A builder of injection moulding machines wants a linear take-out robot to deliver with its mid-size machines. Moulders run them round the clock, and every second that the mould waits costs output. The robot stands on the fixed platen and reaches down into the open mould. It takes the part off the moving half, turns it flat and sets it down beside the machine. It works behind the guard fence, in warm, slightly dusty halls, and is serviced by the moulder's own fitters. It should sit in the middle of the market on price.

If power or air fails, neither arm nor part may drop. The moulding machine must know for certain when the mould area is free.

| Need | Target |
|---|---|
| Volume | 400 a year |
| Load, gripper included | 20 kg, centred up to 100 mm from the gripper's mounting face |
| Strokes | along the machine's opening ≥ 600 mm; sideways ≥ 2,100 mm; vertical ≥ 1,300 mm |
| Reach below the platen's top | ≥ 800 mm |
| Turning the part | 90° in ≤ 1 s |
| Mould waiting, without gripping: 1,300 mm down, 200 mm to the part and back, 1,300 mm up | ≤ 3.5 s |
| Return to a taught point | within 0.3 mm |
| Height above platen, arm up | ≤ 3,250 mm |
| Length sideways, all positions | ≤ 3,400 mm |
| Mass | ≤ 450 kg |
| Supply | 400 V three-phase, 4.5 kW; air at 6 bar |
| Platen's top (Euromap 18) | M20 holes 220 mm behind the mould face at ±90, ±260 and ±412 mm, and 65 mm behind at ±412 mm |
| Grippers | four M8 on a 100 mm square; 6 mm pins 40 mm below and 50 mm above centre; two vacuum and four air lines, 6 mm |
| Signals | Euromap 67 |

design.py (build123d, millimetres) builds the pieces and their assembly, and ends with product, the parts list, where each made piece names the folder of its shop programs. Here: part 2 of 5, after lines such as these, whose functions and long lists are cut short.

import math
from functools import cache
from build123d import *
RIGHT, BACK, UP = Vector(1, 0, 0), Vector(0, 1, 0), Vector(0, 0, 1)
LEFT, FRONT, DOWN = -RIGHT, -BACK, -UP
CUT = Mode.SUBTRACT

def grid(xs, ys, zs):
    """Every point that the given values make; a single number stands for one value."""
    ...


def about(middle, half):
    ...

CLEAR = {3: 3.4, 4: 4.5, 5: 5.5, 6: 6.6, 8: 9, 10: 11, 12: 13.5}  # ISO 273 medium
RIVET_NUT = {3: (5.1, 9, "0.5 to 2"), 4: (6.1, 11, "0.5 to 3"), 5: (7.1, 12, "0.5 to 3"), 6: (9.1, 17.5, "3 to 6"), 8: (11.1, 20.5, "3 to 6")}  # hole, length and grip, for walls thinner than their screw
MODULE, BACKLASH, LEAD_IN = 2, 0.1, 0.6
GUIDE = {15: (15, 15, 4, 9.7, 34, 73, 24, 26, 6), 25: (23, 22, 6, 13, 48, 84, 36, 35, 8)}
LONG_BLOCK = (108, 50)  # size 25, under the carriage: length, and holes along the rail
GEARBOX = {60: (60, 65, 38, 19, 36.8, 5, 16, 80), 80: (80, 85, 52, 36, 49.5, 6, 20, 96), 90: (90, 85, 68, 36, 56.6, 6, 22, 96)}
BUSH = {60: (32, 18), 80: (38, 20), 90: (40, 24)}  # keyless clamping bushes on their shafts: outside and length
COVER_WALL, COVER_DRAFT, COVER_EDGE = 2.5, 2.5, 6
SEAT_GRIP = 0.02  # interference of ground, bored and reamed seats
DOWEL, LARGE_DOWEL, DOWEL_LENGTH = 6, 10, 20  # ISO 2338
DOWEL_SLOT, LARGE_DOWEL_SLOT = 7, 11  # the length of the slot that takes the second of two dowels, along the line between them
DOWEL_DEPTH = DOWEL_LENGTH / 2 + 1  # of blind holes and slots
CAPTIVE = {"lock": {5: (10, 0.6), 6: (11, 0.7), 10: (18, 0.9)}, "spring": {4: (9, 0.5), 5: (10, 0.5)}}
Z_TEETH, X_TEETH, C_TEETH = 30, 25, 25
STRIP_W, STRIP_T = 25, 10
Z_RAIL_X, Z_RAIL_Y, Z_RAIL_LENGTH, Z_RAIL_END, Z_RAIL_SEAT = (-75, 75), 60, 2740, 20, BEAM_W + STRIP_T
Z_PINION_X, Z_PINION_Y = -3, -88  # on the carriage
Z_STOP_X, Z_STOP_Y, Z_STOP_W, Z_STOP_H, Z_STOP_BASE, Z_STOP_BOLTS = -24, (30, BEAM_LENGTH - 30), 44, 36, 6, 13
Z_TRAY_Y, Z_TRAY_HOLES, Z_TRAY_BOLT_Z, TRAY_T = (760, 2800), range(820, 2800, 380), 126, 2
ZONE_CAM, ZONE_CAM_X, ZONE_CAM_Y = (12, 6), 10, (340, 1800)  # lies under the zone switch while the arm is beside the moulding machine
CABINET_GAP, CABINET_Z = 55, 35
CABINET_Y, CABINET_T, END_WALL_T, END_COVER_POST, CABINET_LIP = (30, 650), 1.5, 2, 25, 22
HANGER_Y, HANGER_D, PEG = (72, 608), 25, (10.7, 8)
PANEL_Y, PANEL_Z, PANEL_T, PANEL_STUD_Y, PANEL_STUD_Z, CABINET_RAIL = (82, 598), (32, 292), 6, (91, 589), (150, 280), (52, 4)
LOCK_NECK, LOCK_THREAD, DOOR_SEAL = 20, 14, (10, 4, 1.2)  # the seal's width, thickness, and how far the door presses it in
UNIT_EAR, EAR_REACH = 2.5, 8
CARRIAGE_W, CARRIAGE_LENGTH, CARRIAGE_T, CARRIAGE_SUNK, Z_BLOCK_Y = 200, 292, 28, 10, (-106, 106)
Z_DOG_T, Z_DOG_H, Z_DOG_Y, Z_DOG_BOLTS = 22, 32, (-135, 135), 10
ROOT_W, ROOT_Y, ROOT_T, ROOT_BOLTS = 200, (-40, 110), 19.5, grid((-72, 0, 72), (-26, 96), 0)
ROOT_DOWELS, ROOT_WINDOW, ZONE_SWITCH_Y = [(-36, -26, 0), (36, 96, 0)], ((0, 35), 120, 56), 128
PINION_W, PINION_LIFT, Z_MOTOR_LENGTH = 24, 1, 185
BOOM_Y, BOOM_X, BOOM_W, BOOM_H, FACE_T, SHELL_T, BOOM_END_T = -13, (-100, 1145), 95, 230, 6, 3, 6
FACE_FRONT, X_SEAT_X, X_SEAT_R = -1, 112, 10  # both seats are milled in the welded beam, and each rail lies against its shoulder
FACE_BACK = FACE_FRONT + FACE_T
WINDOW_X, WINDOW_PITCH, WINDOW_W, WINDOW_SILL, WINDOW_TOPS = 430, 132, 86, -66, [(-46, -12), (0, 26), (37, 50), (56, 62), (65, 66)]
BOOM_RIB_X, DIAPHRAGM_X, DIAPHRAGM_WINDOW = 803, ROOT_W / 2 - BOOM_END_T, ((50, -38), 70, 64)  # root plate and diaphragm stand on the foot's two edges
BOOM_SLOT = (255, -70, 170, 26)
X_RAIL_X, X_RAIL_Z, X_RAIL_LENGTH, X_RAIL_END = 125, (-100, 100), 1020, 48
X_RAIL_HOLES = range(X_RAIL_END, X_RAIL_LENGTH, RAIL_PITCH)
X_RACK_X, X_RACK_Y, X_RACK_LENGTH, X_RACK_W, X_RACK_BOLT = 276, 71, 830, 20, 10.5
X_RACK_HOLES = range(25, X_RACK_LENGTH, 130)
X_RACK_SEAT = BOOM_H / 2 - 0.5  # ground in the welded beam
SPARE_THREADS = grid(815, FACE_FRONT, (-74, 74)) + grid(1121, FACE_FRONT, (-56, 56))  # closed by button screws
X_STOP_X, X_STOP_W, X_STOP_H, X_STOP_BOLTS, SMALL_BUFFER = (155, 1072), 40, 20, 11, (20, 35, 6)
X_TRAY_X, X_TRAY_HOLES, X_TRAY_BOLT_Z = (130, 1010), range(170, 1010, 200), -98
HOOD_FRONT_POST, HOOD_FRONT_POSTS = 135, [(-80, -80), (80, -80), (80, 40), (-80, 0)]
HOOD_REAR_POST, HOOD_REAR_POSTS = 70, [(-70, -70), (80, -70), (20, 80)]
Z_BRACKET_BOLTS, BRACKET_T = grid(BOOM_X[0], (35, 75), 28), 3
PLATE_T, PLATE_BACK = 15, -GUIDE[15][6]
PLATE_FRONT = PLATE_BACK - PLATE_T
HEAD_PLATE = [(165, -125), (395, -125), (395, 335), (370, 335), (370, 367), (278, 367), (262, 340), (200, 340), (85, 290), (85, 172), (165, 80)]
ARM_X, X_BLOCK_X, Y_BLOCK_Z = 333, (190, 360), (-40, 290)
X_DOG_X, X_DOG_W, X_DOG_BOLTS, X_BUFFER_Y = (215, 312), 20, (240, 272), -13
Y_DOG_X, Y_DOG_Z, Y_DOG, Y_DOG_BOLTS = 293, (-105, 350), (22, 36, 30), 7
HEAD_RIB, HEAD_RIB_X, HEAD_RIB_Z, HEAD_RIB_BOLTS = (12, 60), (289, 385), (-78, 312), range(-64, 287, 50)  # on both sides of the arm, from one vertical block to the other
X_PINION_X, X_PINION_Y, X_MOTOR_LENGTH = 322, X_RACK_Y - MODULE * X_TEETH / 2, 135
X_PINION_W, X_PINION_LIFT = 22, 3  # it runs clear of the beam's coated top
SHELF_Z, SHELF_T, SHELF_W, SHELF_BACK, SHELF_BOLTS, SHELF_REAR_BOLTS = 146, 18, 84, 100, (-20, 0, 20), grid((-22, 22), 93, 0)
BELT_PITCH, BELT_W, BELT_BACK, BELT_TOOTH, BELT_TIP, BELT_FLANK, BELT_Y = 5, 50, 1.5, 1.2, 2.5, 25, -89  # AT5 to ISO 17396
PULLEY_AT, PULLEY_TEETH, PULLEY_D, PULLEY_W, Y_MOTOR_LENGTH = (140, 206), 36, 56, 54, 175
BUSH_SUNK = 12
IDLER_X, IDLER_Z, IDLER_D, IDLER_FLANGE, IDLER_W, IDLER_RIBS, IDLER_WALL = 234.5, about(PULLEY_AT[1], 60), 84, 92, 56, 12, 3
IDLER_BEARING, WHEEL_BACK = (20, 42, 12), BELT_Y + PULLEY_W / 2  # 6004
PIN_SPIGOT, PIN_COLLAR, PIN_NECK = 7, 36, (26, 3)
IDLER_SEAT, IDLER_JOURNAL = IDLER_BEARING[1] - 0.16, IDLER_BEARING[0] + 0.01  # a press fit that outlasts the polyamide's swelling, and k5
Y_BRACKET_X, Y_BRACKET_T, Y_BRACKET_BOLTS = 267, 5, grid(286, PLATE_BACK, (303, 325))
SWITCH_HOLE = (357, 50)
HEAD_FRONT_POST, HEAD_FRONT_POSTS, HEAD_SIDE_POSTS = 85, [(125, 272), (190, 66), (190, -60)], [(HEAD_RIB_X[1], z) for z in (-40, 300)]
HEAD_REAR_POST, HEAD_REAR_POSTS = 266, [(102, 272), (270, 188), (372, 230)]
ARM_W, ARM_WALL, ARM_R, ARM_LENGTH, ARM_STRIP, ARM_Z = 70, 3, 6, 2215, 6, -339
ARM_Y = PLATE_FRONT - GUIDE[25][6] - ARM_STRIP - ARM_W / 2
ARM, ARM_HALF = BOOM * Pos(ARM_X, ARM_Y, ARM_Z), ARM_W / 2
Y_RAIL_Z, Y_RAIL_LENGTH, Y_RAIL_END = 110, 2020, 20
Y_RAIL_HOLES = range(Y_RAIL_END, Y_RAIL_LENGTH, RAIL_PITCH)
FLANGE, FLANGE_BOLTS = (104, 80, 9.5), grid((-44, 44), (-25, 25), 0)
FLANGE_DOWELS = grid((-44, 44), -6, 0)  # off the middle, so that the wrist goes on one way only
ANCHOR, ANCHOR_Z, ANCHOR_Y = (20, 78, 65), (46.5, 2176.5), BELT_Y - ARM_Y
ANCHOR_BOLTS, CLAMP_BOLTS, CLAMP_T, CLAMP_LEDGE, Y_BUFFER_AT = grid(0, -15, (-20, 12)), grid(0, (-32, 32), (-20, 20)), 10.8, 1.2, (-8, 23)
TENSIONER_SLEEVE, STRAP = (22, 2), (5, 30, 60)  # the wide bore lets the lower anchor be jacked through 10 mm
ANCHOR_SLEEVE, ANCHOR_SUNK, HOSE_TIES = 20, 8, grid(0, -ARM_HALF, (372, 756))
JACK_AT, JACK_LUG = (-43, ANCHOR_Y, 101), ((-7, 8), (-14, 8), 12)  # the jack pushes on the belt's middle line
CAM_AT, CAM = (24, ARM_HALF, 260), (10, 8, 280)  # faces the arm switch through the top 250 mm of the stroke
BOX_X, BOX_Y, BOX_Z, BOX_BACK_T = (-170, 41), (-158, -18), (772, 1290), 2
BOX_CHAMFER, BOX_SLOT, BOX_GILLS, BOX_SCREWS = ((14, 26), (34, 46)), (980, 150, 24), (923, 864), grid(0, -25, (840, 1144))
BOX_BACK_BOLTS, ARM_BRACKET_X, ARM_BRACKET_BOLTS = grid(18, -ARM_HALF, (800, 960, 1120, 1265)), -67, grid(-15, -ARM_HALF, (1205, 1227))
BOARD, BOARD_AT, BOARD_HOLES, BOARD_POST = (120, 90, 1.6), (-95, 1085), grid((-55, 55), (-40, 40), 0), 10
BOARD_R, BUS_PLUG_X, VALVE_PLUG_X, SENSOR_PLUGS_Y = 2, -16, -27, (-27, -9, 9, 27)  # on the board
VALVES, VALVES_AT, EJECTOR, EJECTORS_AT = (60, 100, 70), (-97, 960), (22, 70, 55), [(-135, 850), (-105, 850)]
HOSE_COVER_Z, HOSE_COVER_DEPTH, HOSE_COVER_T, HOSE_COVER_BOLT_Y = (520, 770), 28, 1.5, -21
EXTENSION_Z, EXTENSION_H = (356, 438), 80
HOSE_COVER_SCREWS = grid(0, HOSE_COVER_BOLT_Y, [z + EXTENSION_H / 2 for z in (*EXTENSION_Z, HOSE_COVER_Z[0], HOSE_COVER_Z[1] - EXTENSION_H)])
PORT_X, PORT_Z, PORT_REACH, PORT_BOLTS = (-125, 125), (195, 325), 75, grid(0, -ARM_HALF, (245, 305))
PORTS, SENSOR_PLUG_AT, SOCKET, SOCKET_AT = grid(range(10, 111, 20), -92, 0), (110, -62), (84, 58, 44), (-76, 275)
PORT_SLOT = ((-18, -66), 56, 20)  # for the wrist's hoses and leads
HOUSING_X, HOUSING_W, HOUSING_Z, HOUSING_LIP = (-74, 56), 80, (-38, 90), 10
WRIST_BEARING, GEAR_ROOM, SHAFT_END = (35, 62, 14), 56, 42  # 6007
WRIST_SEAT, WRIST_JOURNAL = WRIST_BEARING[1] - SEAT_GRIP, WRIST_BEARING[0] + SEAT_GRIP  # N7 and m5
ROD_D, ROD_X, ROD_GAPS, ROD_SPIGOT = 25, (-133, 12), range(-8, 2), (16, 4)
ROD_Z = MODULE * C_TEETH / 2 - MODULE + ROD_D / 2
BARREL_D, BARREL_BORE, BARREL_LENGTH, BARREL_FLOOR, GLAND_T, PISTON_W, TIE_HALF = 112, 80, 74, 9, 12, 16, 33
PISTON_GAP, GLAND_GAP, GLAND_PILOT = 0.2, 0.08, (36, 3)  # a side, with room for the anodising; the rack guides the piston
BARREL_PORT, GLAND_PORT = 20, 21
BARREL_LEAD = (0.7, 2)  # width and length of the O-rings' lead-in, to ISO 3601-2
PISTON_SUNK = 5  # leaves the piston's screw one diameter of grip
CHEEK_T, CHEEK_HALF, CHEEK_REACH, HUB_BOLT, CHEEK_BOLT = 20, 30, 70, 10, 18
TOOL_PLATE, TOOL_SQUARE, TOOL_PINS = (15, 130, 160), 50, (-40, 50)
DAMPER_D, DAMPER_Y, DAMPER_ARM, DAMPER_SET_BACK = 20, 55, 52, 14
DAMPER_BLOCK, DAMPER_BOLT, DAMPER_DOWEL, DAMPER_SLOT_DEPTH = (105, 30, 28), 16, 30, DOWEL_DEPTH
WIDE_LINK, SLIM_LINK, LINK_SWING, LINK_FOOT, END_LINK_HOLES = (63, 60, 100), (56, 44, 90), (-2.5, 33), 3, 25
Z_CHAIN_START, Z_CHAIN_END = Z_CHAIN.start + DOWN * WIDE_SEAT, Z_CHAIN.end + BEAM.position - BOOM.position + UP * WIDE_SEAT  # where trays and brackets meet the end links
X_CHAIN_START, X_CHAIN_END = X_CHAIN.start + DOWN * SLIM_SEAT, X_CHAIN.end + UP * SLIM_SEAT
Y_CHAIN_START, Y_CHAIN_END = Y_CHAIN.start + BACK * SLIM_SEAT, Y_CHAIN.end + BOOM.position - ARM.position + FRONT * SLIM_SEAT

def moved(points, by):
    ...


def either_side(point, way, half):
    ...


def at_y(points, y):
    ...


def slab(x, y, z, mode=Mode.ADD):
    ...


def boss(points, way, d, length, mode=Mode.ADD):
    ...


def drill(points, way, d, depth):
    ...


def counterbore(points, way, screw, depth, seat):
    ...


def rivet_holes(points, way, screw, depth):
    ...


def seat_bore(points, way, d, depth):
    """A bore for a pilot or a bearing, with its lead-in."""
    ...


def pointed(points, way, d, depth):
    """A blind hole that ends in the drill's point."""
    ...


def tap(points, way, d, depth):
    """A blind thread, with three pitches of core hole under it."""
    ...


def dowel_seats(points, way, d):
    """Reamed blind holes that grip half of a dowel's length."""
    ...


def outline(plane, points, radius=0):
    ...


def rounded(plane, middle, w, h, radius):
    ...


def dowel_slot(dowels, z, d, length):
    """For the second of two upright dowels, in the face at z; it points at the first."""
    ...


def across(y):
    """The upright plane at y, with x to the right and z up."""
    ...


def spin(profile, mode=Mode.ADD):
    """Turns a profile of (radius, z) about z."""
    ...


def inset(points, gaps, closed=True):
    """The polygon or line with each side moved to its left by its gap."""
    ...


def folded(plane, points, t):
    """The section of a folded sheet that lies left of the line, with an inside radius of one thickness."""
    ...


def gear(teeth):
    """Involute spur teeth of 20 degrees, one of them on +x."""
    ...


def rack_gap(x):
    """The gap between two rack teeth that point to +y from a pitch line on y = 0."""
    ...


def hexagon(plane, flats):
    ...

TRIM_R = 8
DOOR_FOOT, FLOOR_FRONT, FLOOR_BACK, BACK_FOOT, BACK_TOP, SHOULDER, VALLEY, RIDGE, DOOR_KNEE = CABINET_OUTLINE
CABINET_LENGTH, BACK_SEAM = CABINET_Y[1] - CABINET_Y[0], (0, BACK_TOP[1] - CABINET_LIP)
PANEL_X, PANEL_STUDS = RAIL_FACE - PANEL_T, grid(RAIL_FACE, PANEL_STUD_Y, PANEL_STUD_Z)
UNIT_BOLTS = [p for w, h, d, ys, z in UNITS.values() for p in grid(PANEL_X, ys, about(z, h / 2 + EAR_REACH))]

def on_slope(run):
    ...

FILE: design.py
def make_mounting_panel():
    with BuildPart() as part:
        extrude(rounded(Plane.YZ.offset(PANEL_X), (sum(PANEL_Y) / 2, sum(PANEL_Z) / 2), PANEL_Y[1] - PANEL_Y[0], PANEL_Z[1] - PANEL_Z[0], 6), PANEL_T, dir=RIGHT)
        drill(PANEL_STUDS, LEFT, CLEAR[6], PANEL_T)
        drill(UNIT_BOLTS, RIGHT, 4, PANEL_T)
    return part.part


def make_cabinet_spacer():
    """Its face toward the cabinet lies at z = 0."""
    with BuildPart() as part:
        boss([(0, 0, 0)], UP, HANGER_D, CABINET_GAP)
        tap([(0, 0, 0)], UP, 10, 22)
    return part.part


def peg_profile():
    r, length = PEG[0] / 2, PEG[1]
    return [(r - 1, -length), (r, 1 - length), (r, 0), (HANGER_D / 2, 0)]


def make_cabinet_peg():
    with BuildPart() as part:
        spin([(0, -PEG[1]), *peg_profile(), (HANGER_D / 2, CABINET_GAP), (0, CABINET_GAP)])
    return part.part


# ---- Carriage


def block_bolts(size, middles, a, b, long=False):
    """The four screws of each guide block, spread along the ways a and b."""
    half = GUIDE[size][7] / 2
    return [Vector(p) + a * u + b * v for p in middles for u in (-half, half) for v in about(0, LONG_BLOCK[1] / 2 if long else half)]


def square(side, middle, a, b):
    return [Vector(middle) + a * u + b * v for u in about(0, side / 2) for v in about(0, side / 2)]


Z_BLOCK_BOLTS = block_bolts(25, grid(Z_RAIL_X, Z_BLOCK_Y, CARRIAGE_T), RIGHT, BACK, long=True)
Z_GEARBOX_BOLTS = square(GEARBOX[80][4], (Z_PINION_X, Z_PINION_Y, 0), RIGHT, BACK)
Z_DOG_BOLT_GRID = grid(about(Z_STOP_X, Z_DOG_BOLTS), Z_DOG_Y, CARRIAGE_T)


def carriage_slot():
    return dowel_slot(ROOT_DOWELS, CARRIAGE_T, LARGE_DOWEL, LARGE_DOWEL_SLOT)


def make_carriage_plate():
    with BuildPart() as part:
        extrude(rounded(Plane.XY, (0, 0), CARRIAGE_W, CARRIAGE_LENGTH, 6), CARRIAGE_T)
        counterbore(Z_BLOCK_BOLTS, DOWN, 6, CARRIAGE_T, CARRIAGE_SUNK)
        counterbore(Z_DOG_BOLT_GRID, DOWN, 8, CARRIAGE_T, CARRIAGE_SUNK)
        counterbore(Z_GEARBOX_BOLTS, UP, 6, CARRIAGE_T, CARRIAGE_SUNK)
        seat_bore([(Z_PINION_X, Z_PINION_Y, CARRIAGE_T)], DOWN, GEARBOX[80][2], CARRIAGE_T)
        drill(ROOT_BOLTS, UP, 10, CARRIAGE_T)
        pointed(moved(ROOT_DOWELS[:1], UP * CARRIAGE_T), DOWN, LARGE_DOWEL, DOWEL_DEPTH)
        extrude(carriage_slot(), DOWEL_DEPTH, dir=DOWN, mode=CUT)
        drill([(ZONE_CAM_X, ZONE_SWITCH_Y, 0)], UP, 12, CARRIAGE_T)  # M12 x 1
    return part.part


def make_traverse_dog():
    with BuildPart() as part:
        slab((-20, 20), about(0, Z_DOG_T / 2), (-Z_DOG_H, 0))
        tap(grid(about(0, Z_DOG_BOLTS), 0, 0), DOWN, 8, 20)
    return part.part


def keyway(shaft):
    """Width, and depth from the axis, of a DIN 6885 keyway in a hub."""
    return {16: (5, 10.3), 19: (6, 12.3)}[shaft]


def pinion(teeth, width, gearbox):
    """Bored right through for its clamping bush.."""
    with BuildPart() as part:
        extrude(gear(teeth), width)
        seat_bore([(0, 0, width)], DOWN, BUSH[gearbox][0], width)
    return part.part


def make_traverse_pinion():
    return pinion(Z_TEETH, PINION_W, 80)


def make_demoulding_pinion():
    return pinion(X_TEETH, X_PINION_W, 60)


def make_traverse_chain_bracket():
    top, wall = Z_CHAIN_END.Z + BRACKET_T, BOOM_X[0]
    with BuildPart() as part:
        extrude(folded(across(20), [(wall, 14), (wall, top), (Z_CHAIN_END.X - 42, top)], BRACKET_T), Z_CHAIN_END.Y - 2, dir=BACK)
        drill(Z_BRACKET_BOLTS, LEFT, CLEAR[6], BRACKET_T)
        drill(either_side(Z_CHAIN_END, RIGHT, END_LINK_HOLES), UP, CLEAR[6], BRACKET_T)
    return part.part


# ---- Demoulding beam: a face plate and a folded shell, laser welded

BOOM_INSIDE = (FACE_BACK, BOOM_W - SHELL_T), BOOM_H / 2 - SHELL_T
X_SEAT_SHOULDERS = [math.copysign(abs(z) - GUIDE[15][0] / 2, z) for z in X_RAIL_Z]
X_STOP_BOLT_GRID = grid(about(0, X_STOP_BOLTS), 0, about(0, X_STOP_BOLTS))
X_STOP_SCREWS = [p for x in X_STOP_X for p in moved(X_STOP_BOLT_GRID, (x, FACE_FRONT, 0))]
X_RAIL_BOLTS = grid([X_RAIL_X + x for x in X_RAIL_HOLES], 0, X_RAIL_Z)
X_RACK_BOLTS = grid([X_RACK_X + x for x in X_RACK_HOLES], X_RACK_Y + X_RACK_BOLT, X_RACK_SEAT)
X_RACK_BED = ((X_RACK_X - 4, X_RACK_X + X_RACK_LENGTH + 4), (X_RACK_Y - 4, BOOM_W), (X_RACK_SEAT, BOOM_H / 2))
BOOM_DUCT = ((50, 90), 70, 28)
X_TRAY_BOLTS = grid(X_TRAY_HOLES, BOOM_W, X_TRAY_BOLT_Z)


def boom_windows(y, depth):
    for k, (left, right) in enumerate(WINDOW_TOPS):
        x = WINDOW_X + k * WINDOW_PITCH
        extrude(outline(across(y), [(x, WINDOW_SILL), (x + WINDOW_W, WINDOW_SILL), (x + WINDOW_W, right), (x, left)], 9), depth, dir=BACK, mode=CUT)


def make_boom_face():
    with BuildPart() as part:
        slab(BOOM_X, (FACE_FRONT, FACE_BACK), about(0, BOOM_H / 2))
        boom_windows(FACE_FRONT, FACE_T)
        for z in X_SEAT_SHOULDERS:
            extrude(rounded(across(0), (X_SEAT_X + BOOM_X[1] / 2, z + math.copysign(25, z)), BOOM_X[1], 50, X_SEAT_R), -FACE_FRONT, dir=FRONT, mode=CUT)
        drill(X_RAIL_BOLTS, BACK, 4, FACE_T)
        drill(at_y(HOOD_FRONT_POSTS, FACE_FRONT) + X_STOP_SCREWS + SPARE_THREADS, BACK, 5, FACE_T)
    return part.part


def make_boom_shell():
    half = BOOM_H / 2
    with BuildPart() as part:
        extrude(folded(Plane.YZ.offset(BOOM_X[0]), [(FACE_BACK, -half), (BOOM_W, -half), (BOOM_W, half), (FACE_BACK, half)], SHELL_T), BOOM_X[1] - BOOM_X[0], dir=RIGHT)
        boom_windows(BOOM_W - SHELL_T, SHELL_T)
        extrude(rounded(across(BOOM_W), BOOM_SLOT[:2], *BOOM_SLOT[2:], TRIM_R), SHELL_T, dir=FRONT, mode=CUT)
        slab(*X_RACK_BED, CUT)
        drill(X_RACK_BOLTS, DOWN, CLEAR[5], SHELL_T)
        rivet_holes(X_TRAY_BOLTS + at_y(HOOD_REAR_POSTS, BOOM_W), FRONT, 5, SHELL_T)
    return part.part


def boom_section(top=0):
    """What fills the inside of the shell, with its corners clipped for the bends."""
    (y0, y1), half = BOOM_INSIDE
    corner = [(y1, half - top), (y1 - 30, half - top), (y1 - 30, half)] if top else [(y1, half - 3), (y1 - 3, half)]
    return outline(Plane.YZ, [(y0, -half), (y1 - 3, -half), (y1, 3 - half), *corner, (y0, half)])


def make_boom_tip():
    with BuildPart() as part:
        extrude(boom_section(), BOOM_END_T, dir=RIGHT)
    return part.part


def make_boom_root():
    with BuildPart() as part:
        extrude(boom_section(), BOOM_END_T, dir=RIGHT)
        extrude(rounded(Plane.YZ, *BOOM_DUCT, TRIM_R), BOOM_END_T, dir=RIGHT, mode=CUT)
        drill(moved(Z_BRACKET_BOLTS, LEFT * BOOM_X[0]), RIGHT, 6, BOOM_END_T)
    return part.part


def make_boom_diaphragm():
    with BuildPart() as part:
        extrude(boom_section(), BOOM_END_T, dir=RIGHT)
        extrude(rounded(Plane.YZ, *DIAPHRAGM_WINDOW, TRIM_R), BOOM_END_T, dir=RIGHT, mode=CUT)
    return part.part


def make_boom_rib():
    with BuildPart() as part:
        extrude(boom_section(top=10), SHELL_T, dir=RIGHT)
        extrude(rounded(Plane.YZ, (BOOM_DUCT[0][0], 0), BOOM_DUCT[1], 130, 12), SHELL_T, dir=RIGHT, mode=CUT)
    return part.part


def make_rack_backing():
    with BuildPart() as part:
        slab((0, X_RACK_LENGTH), (-12.5, 7.5), (-6, 0))
        drill(grid(X_RACK_HOLES, 0, 0), DOWN, 5, 6)
    return part.part


def make_boom_foot():
    with BuildPart() as part:
        extrude(rounded(Plane.XY, (0, sum(ROOT_Y) / 2), ROOT_W, ROOT_Y[1] - ROOT_Y[0], 6), ROOT_T)
        drill(ROOT_BOLTS, UP, CLEAR[10], ROOT_T)
        drill(ROOT_DOWELS, UP, LARGE_DOWEL - SEAT_GRIP, ROOT_T)
        extrude(rounded(Plane.XY, *ROOT_WINDOW, 20), ROOT_T, mode=CUT)
    return part.part


def make_demoulding_stop():
    with BuildPart() as part:
        slab(about(0, X_STOP_W / 2), (-X_STOP_H, 0), about(0, X_STOP_W / 2))
        counterbore(moved(X_STOP_BOLT_GRID, FRONT * X_STOP_H), BACK, 5, X_STOP_H, 6.5)
    return part.part


def make_demoulding_tray():
    floor, lip = X_CHAIN_START.Z, X_CHAIN_START.Y + SLIM_LINK[2] / 2 + 5
    with BuildPart() as part:
        section = folded(Plane.YZ.offset(X_TRAY_X[0]), [(lip, floor + 12), (lip, floor), (BOOM_W + TRAY_T, floor), (BOOM_W + TRAY_T, X_TRAY_BOLT_Z + 8)], TRAY_T)
        extrude(section, X_TRAY_X[1] - X_TRAY_X[0], dir=RIGHT)
        drill(X_TRAY_BOLTS, BACK, CLEAR[5], TRAY_T)
        drill(either_side(X_CHAIN_START, BACK, END_LINK_HOLES), DOWN, CLEAR[6], TRAY_T)
    return part.part


# ---- Head

X_BLOCK_PINS = grid(X_BLOCK_X, PLATE_FRONT, X_RAIL_Z)  # one in the middle of each block takes its side load
X_BLOCK_BOLTS = block_bolts(15, X_BLOCK_PINS, RIGHT, UP)
Y_BLOCK_BOLTS = block_bolts(25, grid(ARM_X, PLATE_BACK, Y_BLOCK_Z), RIGHT, UP)
Y_GEARBOX_BOLTS = square(GEARBOX[90][4], (PULLEY_AT[0], PLATE_FRONT, PULLEY_AT[1]), RIGHT, UP)
X_GEARBOX_BOLTS = square(GEARBOX[60][4], (X_PINION_X, X_PINION_Y, SHELF_Z), RIGHT, BACK)
SHELF_BOLT_GRID = grid([X_PINION_X + x for x in SHELF_BOLTS], PLATE_FRONT, SHELF_Z + SHELF_T / 2)
SHELF_REAR_GRID = moved(SHELF_REAR_BOLTS, (X_PINION_X, 0, SHELF_Z + SHELF_T))
Y_DOG_BOLT_GRID = grid(Y_DOG_X, PLATE_FRONT, [z + s for z in Y_DOG_Z for s in about(0, Y_DOG_BOLTS)])
IDLERS = grid(IDLER_X, PLATE_FRONT, IDLER_Z)
HEAD_RIB_SCREWS = grid(HEAD_RIB_X, PLATE_FRONT, HEAD_RIB_BOLTS)
PLATE_WINDOW = ((255, PULLEY_AT[1] + 3), 46, 22)


def make_head_plate():
    with BuildPart() as part:
        extrude(outline(across(PLATE_FRONT), HEAD_PLATE, 8), PLATE_T, dir=BACK)
        extrude(rounded(across(PLATE_FRONT), *PLATE_WINDOW, 11), PLATE_T, dir=BACK, mode=CUT)
        counterbore(X_BLOCK_BOLTS, BACK, 4, PLATE_T, 4.5)
        drill(X_BLOCK_PINS, BACK, DOWEL - SEAT_GRIP, PLATE_T)
        counterbore(Y_BLOCK_BOLTS, FRONT, 6, PLATE_T, 6.5)
        counterbore(SHELF_BOLT_GRID + grid(X_DOG_BOLTS, PLATE_FRONT, 0), BACK, 6, PLATE_T, 6.5)
        seat_bore(at_y([PULLEY_AT], PLATE_BACK), FRONT, GEARBOX[90][2], PLATE_T)
        drill(Y_GEARBOX_BOLTS, BACK, CLEAR[6], PLATE_T)
        drill(IDLERS, BACK, CLEAR[10], PLATE_T)
        drill(IDLERS, BACK, IDLER_BEARING[0], PIN_SPIGOT + 0.5)
        drill(Y_DOG_BOLT_GRID + HEAD_RIB_SCREWS + moved(Y_BRACKET_BOLTS, FRONT * PLATE_T), BACK, 6, PLATE_T)
        drill(at_y(HEAD_FRONT_POSTS, PLATE_FRONT), BACK, 5, PLATE_T)
        drill(at_y(HEAD_REAR_POSTS, PLATE_FRONT), BACK, CLEAR[5], PLATE_T)
        drill(at_y([SWITCH_HOLE], PLATE_FRONT), BACK, 12, PLATE_T)  # M12 x 1
    return part.part


def make_head_rib():
    """Is screwed on edge to the head plate once the arm's flange has passed; the right one carries the side cover."""
    t, h = HEAD_RIB
    with BuildPart() as part:
        slab(about(0, t / 2), (-h, 0), HEAD_RIB_Z)
        drill(grid(0, 0, HEAD_RIB_BOLTS), FRONT, CLEAR[6], h)
        tap([(0, -h, z) for _, z in HEAD_SIDE_POSTS], BACK, 5, 11)
    return part.part


def make_demoulding_dog():
    half = (X_DOG_X[1] - X_DOG_X[0]) / 2
    with BuildPart() as part:
        slab(X_DOG_X, (PLATE_BACK, PLATE_BACK + X_DOG_W), about(0, X_DOG_W / 2))
        drill(grid(X_DOG_BOLTS, PLATE_BACK, 0), BACK, 6, X_DOG_W)
        for way in (RIGHT, LEFT):
            tap([Vector(sum(X_DOG_X) / 2, X_BUFFER_Y, 0) - way * half], way, SMALL_BUFFER[2], 12)
    return part.part


def make_vertical_dog():
    w, reach, h = Y_DOG
    with BuildPart() as part:
        slab(about(0, w / 2), (-reach, 0), about(0, h / 2))
        counterbore(grid(0, -reach, about(0, Y_DOG_BOLTS)), BACK, 6, reach, 8)
    return part.part


def make_drive_shelf():
    with BuildPart() as part:
        slab(about(X_PINION_X, SHELF_W / 2), (PLATE_BACK, SHELF_BACK), (SHELF_Z, SHELF_Z + SHELF_T))
        seat_bore([(X_PINION_X, X_PINION_Y, SHELF_Z + SHELF_T)], DOWN, GEARBOX[60][2], SHELF_T)
        drill(X_GEARBOX_BOLTS, UP, CLEAR[5], SHELF_T)
        drill(SHELF_REAR_GRID, DOWN, 5, SHELF_T)
        tap(moved(SHELF_BOLT_GRID, BACK * PLATE_T), BACK, 6, 18)
    return part.part


def make_demoulding_chain_bracket():
    top, web = SHELF_Z + SHELF_T, SHELF_BACK + BRACKET_T
    path = [(SHELF_BACK - 15, top), (web, top), (web, X_CHAIN_END.Z), (X_CHAIN_END.Y + 37, X_CHAIN_END.Z)]
    with BuildPart() as part:
        extrude(folded(Plane.YZ.offset(X_PINION_X - 35), path, BRACKET_T), 70, dir=RIGHT)
        drill(SHELF_REAR_GRID, UP, CLEAR[5], BRACKET_T)
        drill(either_side(X_CHAIN_END, BACK, END_LINK_HOLES), UP, CLEAR[6], BRACKET_T)
    return part.part


def make_head_chain_bracket():
    path = [(Y_CHAIN_START.X - 38, Y_CHAIN_START.Y), (Y_BRACKET_X, Y_CHAIN_START.Y), (Y_BRACKET_X, PLATE_BACK), (Y_BRACKET_X + 32, PLATE_BACK)]
    with BuildPart() as part:
        extrude(folded(Plane.XY.offset(Y_CHAIN_START.Z - 25), path, Y_BRACKET_T), 43, dir=UP)
        drill(Y_BRACKET_BOLTS + either_side(Y_CHAIN_START, RIGHT, END_LINK_HOLES), BACK, CLEAR[6], Y_BRACKET_T)
    return part.part


def make_cover_post():
    with BuildPart() as part:
        extrude(hexagon(Plane.XY, 12), HEAD_REAR_POST)
        tap([(0, 0, 0)], UP, 5, 12)
        tap([(0, 0, HEAD_REAR_POST)], DOWN, 5, 12)
    return part.part


def belt_tooth(play=0):
    """The corners of an AT5 tooth that stands on y = 0, or of a gap with so much play round it."""
    root = BELT_TIP / 2 + BELT_TOOTH * math.tan(math.radians(BELT_FLANK)) + play / 2
    tip = root - (BELT_TOOTH + play) * math.tan(math.radians(BELT_FLANK))
    return [(-root, 0), (-tip, BELT_TOOTH + play), (tip, BELT_TOOTH + play), (root, 0)]


def pulley_outline():
    """The corners of the AT5 toothing."""
    spots = [(PULLEY_D / 2 - h, 2 * math.pi * k / PULLEY_TEETH + 2 * w / PULLEY_D) for k in range(PULLEY_TEETH) for w, h in belt_tooth(0.1)]
    return [(r * math.cos(a), r * math.sin(a)) for r, a in spots]


def make_belt_pulley():
    with BuildPart() as part:
        extrude(outline(Plane.XY, pulley_outline()), PULLEY_W, dir=UP)
        drill([(0, 0, 0)], UP, GEARBOX[90][6] + 1, PULLEY_W)
        drill([(0, 0, PULLEY_W)], DOWN, BUSH[90][0], BUSH_SUNK + BUSH[90][1])
    return part.part


IDLER_WEB, IDLER_SEATS = about(26, IDLER_WALL / 2), (IDLER_BEARING[2], IDLER_W - 3 - IDLER_BEARING[2])


def idler_pocket(plane, k, hub, rim, less):
    """The room between two ribs, narrowed all round by the draft."""
    with BuildSketch(plane) as sketch:
        with BuildLine():
            arcs = []
            for r in (hub + less, rim - less):
                half = 180 / IDLER_RIBS - math.degrees(math.asin((1 + less) / r))
                arcs.append(CenterArc((0, 0), r, 360 * (k + 0.5) / IDLER_RIBS - half, 2 * half))
            for end in (0, 1):
                Line(arcs[0] @ end, arcs[1] @ end)
        make_face()
    return sketch.sketch


def make_idler():
    """Rim, hub and web of one wall, with drafted ribs from both sides; the tread is turned to a true cylinder."""
    rim, seat, lean, flange = IDLER_D / 2, IDLER_SEAT / 2, math.tan(math.radians(0.55)), IDLER_W - IDLER_WALL
    hub, inner, (web0, web1) = seat + IDLER_WALL, rim - IDLER_WALL - 0.6, IDLER_WEB
    with BuildPart() as part:
        spin([(seat, LEAD_IN), (seat + LEAD_IN, 0), (rim, 0), (rim, flange), (IDLER_FLANGE / 2, flange), (IDLER_FLANGE / 2, IDLER_W), (seat + LEAD_IN, IDLER_W), (seat, IDLER_W - 3),
              (seat, IDLER_SEATS[1]), (seat - 1.5, IDLER_SEATS[1]), (seat - 1.8, IDLER_SEATS[0]), (seat, IDLER_SEATS[0])])
        for plane, depth in ((Plane.XY, web0), (Plane((0, 0, IDLER_W), x_dir=RIGHT, z_dir=DOWN), IDLER_W - web1)):
            for k in range(IDLER_RIBS):
                loft([idler_pocket(plane.offset(z), k, hub, inner, z * lean) for z in (0, depth)], ruled=True, mode=CUT)
    return part.part


PIN_SHOULDER = PLATE_FRONT - WHEEL_BACK
CIRCLIP_GROOVE, CIRCLIP_Z = (19, 1.3), IDLER_W - 3 + 0.05  # DIN 471 20


def make_idler_pin():
    """Its wide collar bears on the head plate, its neck on the bearing's inner ring."""
    r, spigot, end, (groove, width) = IDLER_JOURNAL / 2, IDLER_BEARING[0] / 2 - 0.01, IDLER_W + 2, CIRCLIP_GROOVE
    foot, collar, (neck, step) = -PIN_SHOULDER - PIN_SPIGOT, PIN_COLLAR / 2, PIN_NECK
    with BuildPart() as part:
        spin([(0, foot), (spigot - 0.5, foot), (spigot, foot + 0.5), (spigot, -PIN_SHOULDER), (collar, -PIN_SHOULDER), (collar, -step), (neck / 2, -step), (neck / 2, 0), (r, 0), (r, CIRCLIP_Z),
              (groove / 2, CIRCLIP_Z), (groove / 2, CIRCLIP_Z + width), (r, CIRCLIP_Z + width), (r, end - 0.8), (r - 0.8, end), (0, end)])
        tap([(0, 0, foot)], UP, 10, 20)
    return part.part

# ---- Arm

ANCHORS = grid(-ARM_HALF, ANCHOR_Y, ANCHOR_Z)
LOWER_SLEEVES, UPPER_SLEEVES = (moved(ANCHOR_BOLTS, anchor) for anchor in ANCHORS)
ANCHOR_GROOVES = range(-6 * BELT_PITCH, 6 * BELT_PITCH + 1, BELT_PITCH)
BOX_INSIDE_X = BOX_X[0] + COVER_WALL + 0.8
ARM_FRONT_NUTS, ARM_RIGHT_NUTS, ARM_LEFT_NUTS = BOX_BACK_BOLTS + ARM_BRACKET_BOLTS + PORT_BOLTS, moved(HOSE_COVER_SCREWS + BOX_SCREWS, RIGHT * ARM_HALF), moved(HOSE_COVER_SCREWS, LEFT * ARM_HALF)


def make_arm_tube():
    with BuildPart() as part:
        extrude(rounded(Plane.XY, (0, 0), ARM_W, ARM_W, ARM_R), ARM_LENGTH)
        extrude(rounded(Plane.XY, (0, 0), ARM_W - 2 * ARM_WALL, ARM_W - 2 * ARM_WALL, ARM_R - ARM_WALL), ARM_LENGTH, mode=CUT)
        drill(grid(0, ARM_HALF, [Y_RAIL_Z + z for z in Y_RAIL_HOLES]), FRONT, CLEAR[6], ARM_WALL)
        drill(LOWER_SLEEVES, RIGHT, TENSIONER_SLEEVE[0] + 0.1, ARM_W)
        drill(UPPER_SLEEVES, RIGHT, ANCHOR_SLEEVE + 0.1, ARM_W)
        rivet_holes(ARM_FRONT_NUTS, BACK, 5, ARM_WALL)
        rivet_holes(ARM_RIGHT_NUTS, LEFT, 4, ARM_WALL)
        rivet_holes(ARM_LEFT_NUTS, RIGHT, 4, ARM_WALL)
    return part.part


def make_anchor_sleeve():
    """Keeps the upper anchor's screw from crushing the tube, and hides its head; its welds are dressed flush."""
    with BuildPart() as part:
        boss([(0, 0, 0)], UP, ANCHOR_SLEEVE, ARM_W)
        counterbore([(0, 0, ARM_W)], DOWN, 8, ARM_W, ANCHOR_SUNK)
    return part.part


def make_tensioner_sleeve():
    """Backs the tube at the lower anchor, whose screw shifts in it; its welds are dressed flush."""
    d, wall = TENSIONER_SLEEVE
    with BuildPart() as part:
        boss([(0, 0, 0)], UP, d, ARM_W)
        drill([(0, 0, 0)], UP, d - 2 * wall, ARM_W)
    return part.part


def make_anchor_strap():
    """Lies under both of the lower anchor's screws and bridges the sleeves' bores."""
    t, w, h = STRAP
    with BuildPart() as part:
        extrude(rounded(Plane.YZ, (ANCHOR_BOLTS[0][1], sum(z for _, _, z in ANCHOR_BOLTS) / 2), w, h, 4), t)
        drill(ANCHOR_BOLTS, RIGHT, CLEAR[8], t)
    return part.part


def make_arm_strip():
    with BuildPart() as part:
        slab(about(0, STRIP_W / 2), (0, ARM_STRIP), (0, Y_RAIL_LENGTH))
        drill(grid(0, ARM_STRIP, Y_RAIL_HOLES), FRONT, 6, ARM_STRIP)
    return part.part


def make_arm_cap():
    with BuildPart() as part:
        side = ARM_W - 2 * ARM_WALL
        extrude(rounded(Plane.XY, (0, 0), side, side, ARM_R), -ARM_WALL)
    return part.part


def make_arm_flange():
    with BuildPart() as part:
        extrude(rounded(Plane.XY, (0, 0), FLANGE[0], FLANGE[1], 6), -FLANGE[2])
        drill(FLANGE_BOLTS, DOWN, 8, FLANGE[2])  # its four screws stay in it as studs
        drill(FLANGE_DOWELS, DOWN, DOWEL - SEAT_GRIP, FLANGE[2])
    return part.part


def make_jack_lug():
    with BuildPart() as part:
        slab(*JACK_LUG[:2], about(0, JACK_LUG[2] / 2))
        drill([(0, 0, JACK_LUG[2] / 2)], DOWN, 6, JACK_LUG[2])
    return part.part


def make_switch_cam():
    with BuildPart() as part:
        slab(about(0, CAM[0] / 2), (0, CAM[1]), (0, CAM[2]))
    return part.part


def anchor_outline():
    """The corners of the toothed clamping profile, as (x, z)."""
    t, _, h = ANCHOR
    return [(0, -h / 2), (0, h / 2), (-t, h / 2), *((depth - t, z - s) for z in ANCHOR_GROOVES[::-1] for s, depth in belt_tooth(0.1)), (-t, -h / 2)]


def make_belt_anchor():
    t, w, h = ANCHOR
    with BuildPart() as part:
        extrude(outline(across(0), anchor_outline()), w / 2, both=True)
        drill(moved(CLAMP_BOLTS, LEFT * t), RIGHT, 6, t)
        drill(ANCHOR_BOLTS, LEFT, 8, t)
        for way in (UP, DOWN):
            tap([Vector(*Y_BUFFER_AT, 0) - way * h / 2], way, SMALL_BUFFER[2], 12)
    return part.part


def make_belt_clamp():
    with BuildPart() as part:
        slab((-CLAMP_T, 0), about(0, ANCHOR[1] / 2), about(0, ANCHOR[2] / 2))
        slab((0, CLAMP_LEDGE), about(0, ANCHOR[1] / 2), about(0, ANCHOR[2] / 2))
        slab((0, CLAMP_LEDGE), about(0, BELT_W / 2 + 0.1), about(0, ANCHOR[2] / 2), CUT)
        counterbore(moved(CLAMP_BOLTS, LEFT * CLAMP_T), RIGHT, 6, CLAMP_T + CLAMP_LEDGE, 5)
    return part.part


BOX_FACE = -ARM_HALF - BOX_BACK_T
BOARD_POSTS = [(BOARD_AT[0] + x, BOX_FACE, BOARD_AT[1] + z) for x, z, _ in BOARD_HOLES]
VALVE_BOLTS = grid(about(VALVES_AT[0], VALVES[1] / 2 + EAR_REACH), BOX_FACE, VALVES_AT[1])
EJECTOR_BOLTS = [(x, BOX_FACE, z + s) for x, z in EJECTORS_AT for s in about(0, EJECTOR[1] / 2 + EAR_REACH)]


def make_box_back():
    with BuildPart() as part:
        path = [(BOX_INSIDE_X, BOX_Y[1] + 1), (BOX_INSIDE_X, BOX_FACE), (ARM_HALF - 4, BOX_FACE)]
        extrude(folded(Plane.XY.offset(BOX_Z[0] + 10), path, BOX_BACK_T), BOX_Z[1] - BOX_Z[0] - 20, dir=UP)
        drill(BOX_BACK_BOLTS + ARM_BRACKET_BOLTS, FRONT, CLEAR[5], BOX_BACK_T)
        rivet_holes(moved(BOX_SCREWS, RIGHT * BOX_INSIDE_X), RIGHT, 4, BOX_BACK_T)
        rivet_holes(VALVE_BOLTS + EJECTOR_BOLTS, BACK, 4, BOX_BACK_T)
        rivet_holes(BOARD_POSTS, BACK, 3, BOX_BACK_T)
    return part.part


def make_arm_chain_bracket():
    path = [(0, BOX_FACE), (ARM_BRACKET_X, BOX_FACE), (ARM_BRACKET_X, Y_CHAIN_END.Y), (Y_CHAIN_END.X - 38, Y_CHAIN_END.Y)]
    with BuildPart() as part:
        extrude(folded(Plane.XY.offset(Y_CHAIN_END.Z - 21), path, BRACKET_T), 42, dir=UP)
        drill(moved(ARM_BRACKET_BOLTS, FRONT * BOX_BACK_T), FRONT, CLEAR[5], BRACKET_T)
        drill(either_side(Y_CHAIN_END, RIGHT, END_LINK_HOLES), FRONT, CLEAR[6], BRACKET_T)
    return part.part


def make_node_board():
    with BuildPart() as part:
        extrude(rounded(Plane.XY, (0, 0), BOARD[0], BOARD[1], BOARD_R), BOARD[2])
        drill(BOARD_HOLES, UP, 3.2, BOARD[2])
    return part.part


def hose_cover(height, screws):
    side, front = ARM_HALF + HOSE_COVER_T, -ARM_HALF - HOSE_COVER_DEPTH
    path = [(-side, -13), (-side, front + 13), (13 - side, front), (side - 13, front), (side, front + 13), (side, -13)]
    with BuildPart() as part:
        extrude(folded(Plane.XY, path, HOSE_COVER_T), height, dir=UP)
        drill(grid(-side, HOSE_COVER_BOLT_Y, screws), RIGHT, CLEAR[4], 2 * side)
    return part.part


def make_hose_cover():
    height = HOSE_COVER_Z[1] - HOSE_COVER_Z[0]
    return hose_cover(height, (EXTENSION_H / 2, height - EXTENSION_H / 2))


def make_hose_cover_extension():
    return hose_cover(EXTENSION_H, EXTENSION_H / 2)


PORT_FACE, BULKHEAD_HOLES = -ARM_HALF - BRACKET_T, moved(PORTS + [SENSOR_PLUG_AT], UP * PORT_Z[0])
SOCKET_BOLTS = grid(about(SOCKET_AT[0], SOCKET[0] / 2 - 6), PORT_FACE, about(SOCKET_AT[1], SOCKET[1] / 2 + 6))


def make_port_bracket():
    with BuildPart() as part:
        path = [(-ARM_HALF - PORT_REACH, PORT_Z[0]), (-ARM_HALF, PORT_Z[0]), (-ARM_HALF, PORT_Z[1])]
        extrude(folded(Plane.YZ.offset(PORT_X[0]), path, BRACKET_T), PORT_X[1] - PORT_X[0], dir=RIGHT)
        slab((ARM_HALF, PORT_X[1]), (PORT_FACE, 0), (PORT_Z[0] + 36, PORT_Z[1]), CUT)
        drill(PORT_BOLTS, FRONT, CLEAR[5], BRACKET_T)
        rivet_holes(SOCKET_BOLTS, BACK, 4, BRACKET_T)
        drill(BULKHEAD_HOLES, UP, 12.2, BRACKET_T)  # bulkhead fittings M12 x 1
        extrude(rounded(Plane.XY.offset(PORT_Z[0]), *PORT_SLOT, TRIM_R), BRACKET_T, mode=CUT)
    return part.part


# ---- Wrist: an air piston pushes a round rack across the pinion shaft

TIE_BOLTS = grid(0, about(0, TIE_HALF), about(0, TIE_HALF))
HUB_BOLTS, HUB_DOWELS = grid(about(0, HUB_BOLT), 0, 0), grid(0, 0, about(0, HUB_BOLT))
DAMPER_PLACES = [Plane((DAMPER_ARM, -DAMPER_Y, CHEEK_HALF), x_dir=LEFT, z_dir=UP).location,  # meets the front cheek with the plate upright
                 Plane((-CHEEK_HALF, DAMPER_Y, -DAMPER_ARM), x_dir=UP, z_dir=LEFT).location]  # meets the rear cheek with the plate down
DAMPER_BOLT_GRID, DAMPER_DOWEL_GRID = (grid(about(DAMPER_ARM, half), -DAMPER_BLOCK[1] / 2, DAMPER_SET_BACK + DAMPER_BLOCK[2] / 2) for half in (DAMPER_BOLT, DAMPER_DOWEL))
DAMPER_BOLTS, DAMPER_DOWELS = ([[(place * Pos(p)).position for p in points] for place in DAMPER_PLACES] for points in (DAMPER_BOLT_GRID, DAMPER_DOWEL_GRID))
CHEEK_Y = about(0, SHAFT_END + CHEEK_T / 2)
TOOL_BOLTS, TOOL_DOWELS = grid(CHEEK_REACH + TOOL_PLATE[0], CHEEK_Y, about(0, CHEEK_BOLT)), grid(CHEEK_REACH, CHEEK_Y, 0)
BARREL_SPIGOT, SEAL_CORD, GLAND_SEAL = 7, 3, GLAND_T + BARREL_LEAD[1] + 2


def housing_slot():
    return dowel_slot(FLANGE_DOWELS, HOUSING_Z[1], DOWEL, DOWEL_SLOT)


def make_wrist_housing():
    half, length, height = HOUSING_W / 2, HOUSING_X[1] - HOUSING_X[0], HOUSING_Z[1] - HOUSING_Z[0]
    with BuildPart() as part:
        slab(HOUSING_X, about(0, half), HOUSING_Z)
        drill([(0, -half, 0)], BACK, GEAR_ROOM, HOUSING_W)
        for way, bolts, dowels in zip((BACK, FRONT), DAMPER_BOLTS, DAMPER_DOWELS):
            seat_bore([way * -half], way, WRIST_SEAT, WRIST_BEARING[2])
            tap(bolts, way, 8, 17)
            dowel_seats(dowels, way, DOWEL)
        drill([(HOUSING_X[0], 0, ROD_Z)], RIGHT, ROD_D, length)
        seat_bore([(HOUSING_X[0], 0, ROD_Z)], RIGHT, GLAND_PILOT[0], GLAND_PILOT[1] + 0.5)
        tap(moved(TIE_BOLTS, (HOUSING_X[0], 0, ROD_Z)), RIGHT, 6, 16)
        counterbore(moved(FLANGE_BOLTS, UP * HOUSING_Z[0]), UP, 8, height, height - HOUSING_LIP)  # the nuts that hold the wrist go in from below
        pointed(moved(FLANGE_DOWELS[:1], UP * HOUSING_Z[1]), DOWN, DOWEL, DOWEL_DEPTH)
        extrude(housing_slot(), DOWEL_DEPTH, dir=DOWN, mode=CUT)
    return part.part


def make_wrist_shaft():
    r, collar = WRIST_JOURNAL / 2, HOUSING_W / 2 - WRIST_BEARING[2]
    half = [(r - 0.8, SHAFT_END), (r, SHAFT_END - 0.8), (r, collar), (r + 3, collar)]
    with BuildPart() as part:
        spin([(0, -SHAFT_END), *[(x, -z) for x, z in half], *half[::-1], (0, SHAFT_END)])
        extrude(gear(C_TEETH), PINION_W / 2, both=True)
        for way in (UP, DOWN):
            tap(grid(0, about(0, HUB_BOLT), -SHAFT_END * way.Z), way, 6, 12)
            dowel_seats(grid(about(0, HUB_BOLT), 0, -SHAFT_END * way.Z), way, DOWEL)
    return part.part


def make_wrist_rack():
    """Lies along z, teeth toward -x, its piston end lowest."""
    r, (z0, z1), (spigot, length) = ROD_D / 2 - 0.02, ROD_X, ROD_SPIGOT
    with BuildPart() as part:
        spin([(0, z0 - length), (spigot / 2 - 0.02, z0 - length), (spigot / 2 - 0.02, z0), (r - 0.5, z0), (r, z0 + 0.5), (r, z1 - 1), (r - 1, z1), (0, z1)])
        teeth = Plane((MODULE - ROD_D / 2, 0, 0), x_dir=UP, z_dir=FRONT)
        extrude([outline(teeth, rack_gap(k * math.pi * MODULE)).face() for k in ROD_GAPS], ROD_D, both=True, mode=CUT)
        tap([(0, 0, z0 - length)], UP, 8, 18)
    return part.part


def seal_groove(r, z, inward, gap=0):
    """The corners of an O-ring groove in a face of radius r, for a fifth of squeeze across the gap."""
    floor = r + (0.8 * SEAL_CORD - gap) * (1 if inward else -1)
    return [(r, z - 2), (floor, z - 2), (floor, z + 2), (r, z + 2)]


def make_wrist_piston():
    """Its rod side lies at z = 0."""
    r = BARREL_BORE / 2 - PISTON_GAP
    with BuildPart() as part:
        spin([(0, 0), (r - 0.5, 0), (r, 0.5), *seal_groove(r, PISTON_W / 2, False, PISTON_GAP), (r, PISTON_W - 0.5), (r - 0.5, PISTON_W), (0, PISTON_W)])
        drill([(0, 0, 0)], UP, ROD_SPIGOT[0], ROD_SPIGOT[1] + 0.5)
        counterbore([(0, 0, PISTON_W)], DOWN, 8, PISTON_W, PISTON_SUNK)
    return part.part


def tie_holes(z, depth):
    drill(grid(about(0, TIE_HALF), about(0, TIE_HALF), z), UP, CLEAR[6], depth)


def make_wrist_gland():
    """Its face on the housing lies at z = 0."""
    r, bore, end, pilot, foot = BARREL_BORE / 2 - GLAND_GAP, ROD_D / 2 + GLAND_GAP, GLAND_T + BARREL_SPIGOT, GLAND_PILOT[0] / 2 - 0.03, -GLAND_PILOT[1]
    with BuildPart() as part:
        spin([(bore, foot), (pilot - 0.5, foot), (pilot, foot + 0.5), (pilot, 0), (BARREL_D / 2, 0), (BARREL_D / 2, GLAND_T), (r, GLAND_T), *seal_groove(r, GLAND_SEAL, False, GLAND_GAP),
              (r, end - 0.5), (r - 0.5, end), (bore, end), *seal_groove(bore, GLAND_T / 2, True, GLAND_GAP)[::-1]])
        tie_holes(0, GLAND_T)
        pointed([(BARREL_D / 2, 0, GLAND_T / 2)], LEFT, 4.2, BARREL_D / 2 - GLAND_PORT + 2)
        drill([(BARREL_D / 2, 0, GLAND_T / 2)], LEFT, 5, 8)
        pointed([(GLAND_PORT, 0, end)], DOWN, 3.5, end - GLAND_T / 2)
    return part.part


def make_wrist_barrel():
    """Its mouth lies at z = 0."""
    r, bore, floor = BARREL_D / 2, BARREL_BORE / 2, BARREL_LENGTH - BARREL_FLOOR
    with BuildPart() as part:
        spin([(bore + BARREL_LEAD[0], 0), (r, 0), (r, BARREL_LENGTH - 1), (r - 1, BARREL_LENGTH), (0, BARREL_LENGTH), (0, floor), (bore, floor), (bore, BARREL_LEAD[1])])
        tie_holes(0, BARREL_LENGTH)
        drill([(BARREL_PORT, 0, floor)], UP, 5, BARREL_FLOOR)
    return part.part


def cheek_slot():
    """One dowel locates the cheek."""
    return rounded(across(-CHEEK_T / 2), (0, HUB_BOLT), DOWEL, DOWEL_SLOT, DOWEL / 2)


def make_wrist_cheek():
    with BuildPart() as part:
        with BuildSketch(across(0)):
            Circle(CHEEK_HALF)
            Rectangle(CHEEK_REACH, 2 * CHEEK_HALF, align=(Align.MIN, Align.CENTER))
        extrude(amount=CHEEK_T / 2, both=True)
        drill(moved(HUB_BOLTS, FRONT * CHEEK_T / 2), BACK, CLEAR[6], CHEEK_T)
        drill(moved(HUB_DOWELS[:1], FRONT * CHEEK_T / 2), BACK, DOWEL, CHEEK_T)
        extrude(cheek_slot(), CHEEK_T, dir=BACK, mode=CUT)
        tap(grid(CHEEK_REACH, 0, about(0, CHEEK_BOLT)), LEFT, 6, 14)
        dowel_seats([(CHEEK_REACH, 0, 0)], LEFT, DOWEL)
    return part.part


def tool_slot():
    """For the far cheek's dowel."""
    return rounded(Plane.YZ.offset(CHEEK_REACH), (CHEEK_Y[1], 0), DOWEL_SLOT, DOWEL, DOWEL / 2)


def make_tool_plate():
    t, w, h = TOOL_PLATE
    face = CHEEK_REACH + t
    with BuildPart() as part:
        extrude(rounded(Plane.YZ.offset(CHEEK_REACH), (0, 0), w, h, 4), t)
        counterbore(TOOL_BOLTS, LEFT, 6, t, 6.5)
        drill(grid(face, about(0, TOOL_SQUARE), about(0, TOOL_SQUARE)), LEFT, 8, t)  # gripper: M8 on a 100 square
        drill(grid(face, 0, TOOL_PINS), LEFT, DOWEL, t)  # its two pins stand unevenly, so that it fits one way only
        drill(TOOL_DOWELS[:1], RIGHT, DOWEL, t)
        extrude(tool_slot(), t, dir=RIGHT, mode=CUT)
    return part.part


def damper_slot():
    """In the face on the housing, for the far dowel."""
    x, y, z = DAMPER_DOWEL_GRID[1]
    return rounded(across(y), (x, z), DOWEL_SLOT, DOWEL, DOWEL / 2)


def make_damper_block():
    w, t, h = DAMPER_BLOCK
    with BuildPart() as part:
        slab((-t / 2, w - t / 2), about(0, t / 2), (DAMPER_SET_BACK, DAMPER_SET_BACK + h))
        drill([(0, 0, DAMPER_SET_BACK)], UP, DAMPER_D, h)  # M20 x 1.5
        drill(DAMPER_BOLT_GRID, BACK, CLEAR[8], t)
        drill(DAMPER_DOWEL_GRID, BACK, DOWEL, t)
        extrude(damper_slot(), DAMPER_SLOT_DEPTH, dir=BACK, mode=CUT)
    return part.part


# ---- Bought parts, to their catalogue sizes

CAP_HEAD = {3: (5.5, 2.5), 4: (7, 3), 5: (8.5, 4), 6: (10, 5), 8: (13, 6), 10: (16, 8), 12: (18, 10)}  # ISO 4762: head, key
BUTTON_HEAD = {3: (5.7, 2), 4: (7.6, 2.5), 5: (9.5, 3), 6: (10.5, 4), 8: (14, 5)}  # ISO 7380
HEX_HEAD = {6: (10, 4), 8: (13, 5.3)}  # ISO 4017: flats, height
WASHERS = {"M12": (13, 24, 2.5), "wide M10": (10.5, 30, 2.5), "toothed M6": (6.4, 11, 0.7), "bonded M8": (8.7, 14, 1)}  # ISO 7089, ISO 7093, DIN 6798
NUTS = {6: (10, 5.2), 8: (13, 4), 12: (14, 4), 25: (30, 5), 40: (46, 6)}  # ISO 4032, a thin weld nut, and lock nuts of fine pitch: flats, height
STUD, SPACER, EYE_T, SUN, CARRIER_Z, WELD_STUD, SLEEVE_NUT = 8, (4.3, 8, 3), 0.8, (14, 16), 8, 16, (13, 20, 13)
EARTH_STUD, EDGE_STRIP = (12, 1.5, 10), (1.5, 4)  # flange and thread; wall and lip
TETHER_EYE = (12, 1.5, 20)  # outside, thickness, and the reach of its shank
MOTOR_FLANGE_T, ADAPTER_T, PLUG_D, PLUG_RISE, PLUG_REACH, PLUGS_FROM_END = 10, 18, 24, 22, 38, (70, 30)
ENTRY_T, ENTRY_HOLES = 18, [(x, z) for z in (-8, 8) for x in range(-28, 29, 14)]
SWITCH_LENGTH, SWITCH_FACE, MAIN_SWITCH_DEPTH = 45, ARM_Y + ARM_HALF + CAM[1] + 2, 48
ZONE_SWITCH_LENGTH, ZONE_SWITCH_FACE, PENDANT_DEPTH = 80, ZONE_CAM[1] + 2 - STRIP_T - GUIDE[25][6], 20
DAMPER_LENGTH, FITTING_LENGTH, PORT_LENGTH, GLAND_LENGTH = 78, 18, 18, 46


@cache
def make_screw(kind, d, length):
    r, tip = d / 2, min(0.12 * d, 0.6)
    if kind == "Cap":
        (head, key), top = CAP_HEAD[d], d
        profile = [(r, 0), (head / 2, 0), (head / 2, 0.9 * d), (head / 2 - 0.09 * d, top)]
    elif kind == "Button":
        (head, key), top = BUTTON_HEAD[d], 0.55 * d
        profile = [(r, 0), (head / 2, 0), (head / 2, 0.15 * top), (0.45 * head, 0.4 * top), (0.6 * key, top)]
    elif kind == "Hex":
        key, top = HEX_HEAD[d]
        profile = [(r, top)]
    else:
        key, top = BUTTON_HEAD[d][1], 0
        profile = [(r, -0.62 * d), (1.12 * d, 0)]
    with BuildPart() as part:
        spin([(0, -length), (r - tip, -length), (r, tip - length), *profile, (0, top)])
        if kind == "Hex":
            extrude(hexagon(Plane.XY, key), top)
        else:
            extrude(hexagon(Plane.XY.offset(top), key), -(0.55 if kind == "Cap" else 0.33) * d, mode=CUT)
    return part.part


@cache
def make_washer_screw(kind, d, length, washer):
    """A screw with its washer rolled on; the washer bears at z = 0."""
    outside, t = CAPTIVE[washer][d]
    with BuildPart() as part:
        boss([(0, 0, 0)], UP, outside, t)
        with Locations((0, 0, t)):
            add(make_screw(kind, d, length))
    return part.part


@cache
def make_rivet_nut(d):
    """Flush with the sheet at z = 0. Its small head, knurl and the bulge behind the sheet are left out"""
    hole, length, _ = RIVET_NUT[d]
    with BuildPart() as part:
        spin([(d / 2, 0), (d / 2, -length), (hole / 2 - 0.3, -length), (hole / 2, 0.6 - length), (hole / 2, 0)])
    return part.part


@cache
def make_ring(bore, d, length):
    """A washer, a spacer or a bearing's ring."""
    with BuildPart() as part:
        spin([(bore / 2, 0), (d / 2, 0), (d / 2, length), (bore / 2, length)])
    return part.part


def bearing_rings(bore, d, width):
    race = bore + round((d - bore) / 3.1)
    return make_ring(bore, race, width), make_ring(race + 0.2, d, width)


@cache
def make_nut(d):
    flats, height = NUTS[d]
    with BuildPart() as part:
        extrude(hexagon(Plane.XY, flats), height)
        drill([(0, 0, 0)], UP, d, height)
    return part.part


@cache
def make_dowel(d):
    r, length = d / 2, DOWEL_LENGTH
    with BuildPart() as part:
        spin([(0, 0), (r - 0.6, 0), (r, 0.6), (r, length - 0.6), (r - 0.6, length), (0, length)])
    return part.part


def make_sleeve_nut():
    """A round nut that is turned by a hexagon key."""
    d, length, thread = SLEEVE_NUT
    with BuildPart() as part:
        spin([(4, 0), (d / 2, 0), (d / 2, length - 0.7), (d / 2 - 0.7, length), (0, length), (0, thread), (4, thread)])
        extrude(hexagon(Plane.XY.offset(length), CAP_HEAD[8][1]), -5, mode=CUT)
    return part.part


def make_standoff(d, length):
    with BuildPart() as part:
        extrude(hexagon(Plane.XY, 2 * d), length)
        boss([(0, 0, 0)], DOWN, d, STUD * d / 5)
        drill([(0, 0, length)], DOWN, d, 2.2 * d)
    return part.part


def make_o_ring(bore):
    with BuildPart() as part:
        Torus((bore + SEAL_CORD) / 2, SEAL_CORD / 2)
    return part.part


def make_circlip():
    with BuildPart() as part:
        with BuildSketch():
            with Locations((0.5, 0)):
                Circle(11.6)
            with Locations((-11.4, -3), (-11.4, 3)):
                Circle(2.1)
                Circle(1, mode=CUT)
            Circle(CIRCLIP_GROOVE[0] / 2, mode=CUT)
            Rectangle(15, 1.6, align=(Align.MAX, Align.CENTER), mode=CUT)
        extrude(amount=1.2)
    return part.part


@cache
def make_earth_stud():
    flange, t, length = EARTH_STUD
    with BuildPart() as part:
        spin([(0, 0), (flange / 2, 0), (flange / 2, t), (3, t), (3, t + length - 0.6), (2.4, t + length), (0, t + length)])
    return part.part


@cache
def make_weld_pin(d, length):
    with BuildPart() as part:
        spin([(0, 0), (d / 2, 0), (d / 2, length - d / 8), (d / 2 - d / 8, length), (0, length)])
    return part.part


def make_door_seal():
    """Foam strip, stuck under the roof's edge and down both end walls.."""
    w, t, squeeze = DOOR_SEAL

    def band(y, line, depth):
        return outline(across(y), inset(line, depth, closed=False) + inset(line, CABINET_T - squeeze + t, closed=False)[::-1])

    with BuildPart() as part:
        for y, way in zip(CABINET_Y, (BACK, FRONT)):
            extrude(band(y, [on_slope(15), DOOR_KNEE, (DOOR_FOOT[0], DOOR_FOOT[1] + 16)], CABINET_T - squeeze), w, dir=way)
        for runs, depth in (((4, 15), CABINET_T), ((15, 15 + w), CABINET_T - squeeze)):
            extrude(band(CABINET_Y[0], [on_slope(run) for run in runs], depth), CABINET_LENGTH, dir=BACK)
    return part.part
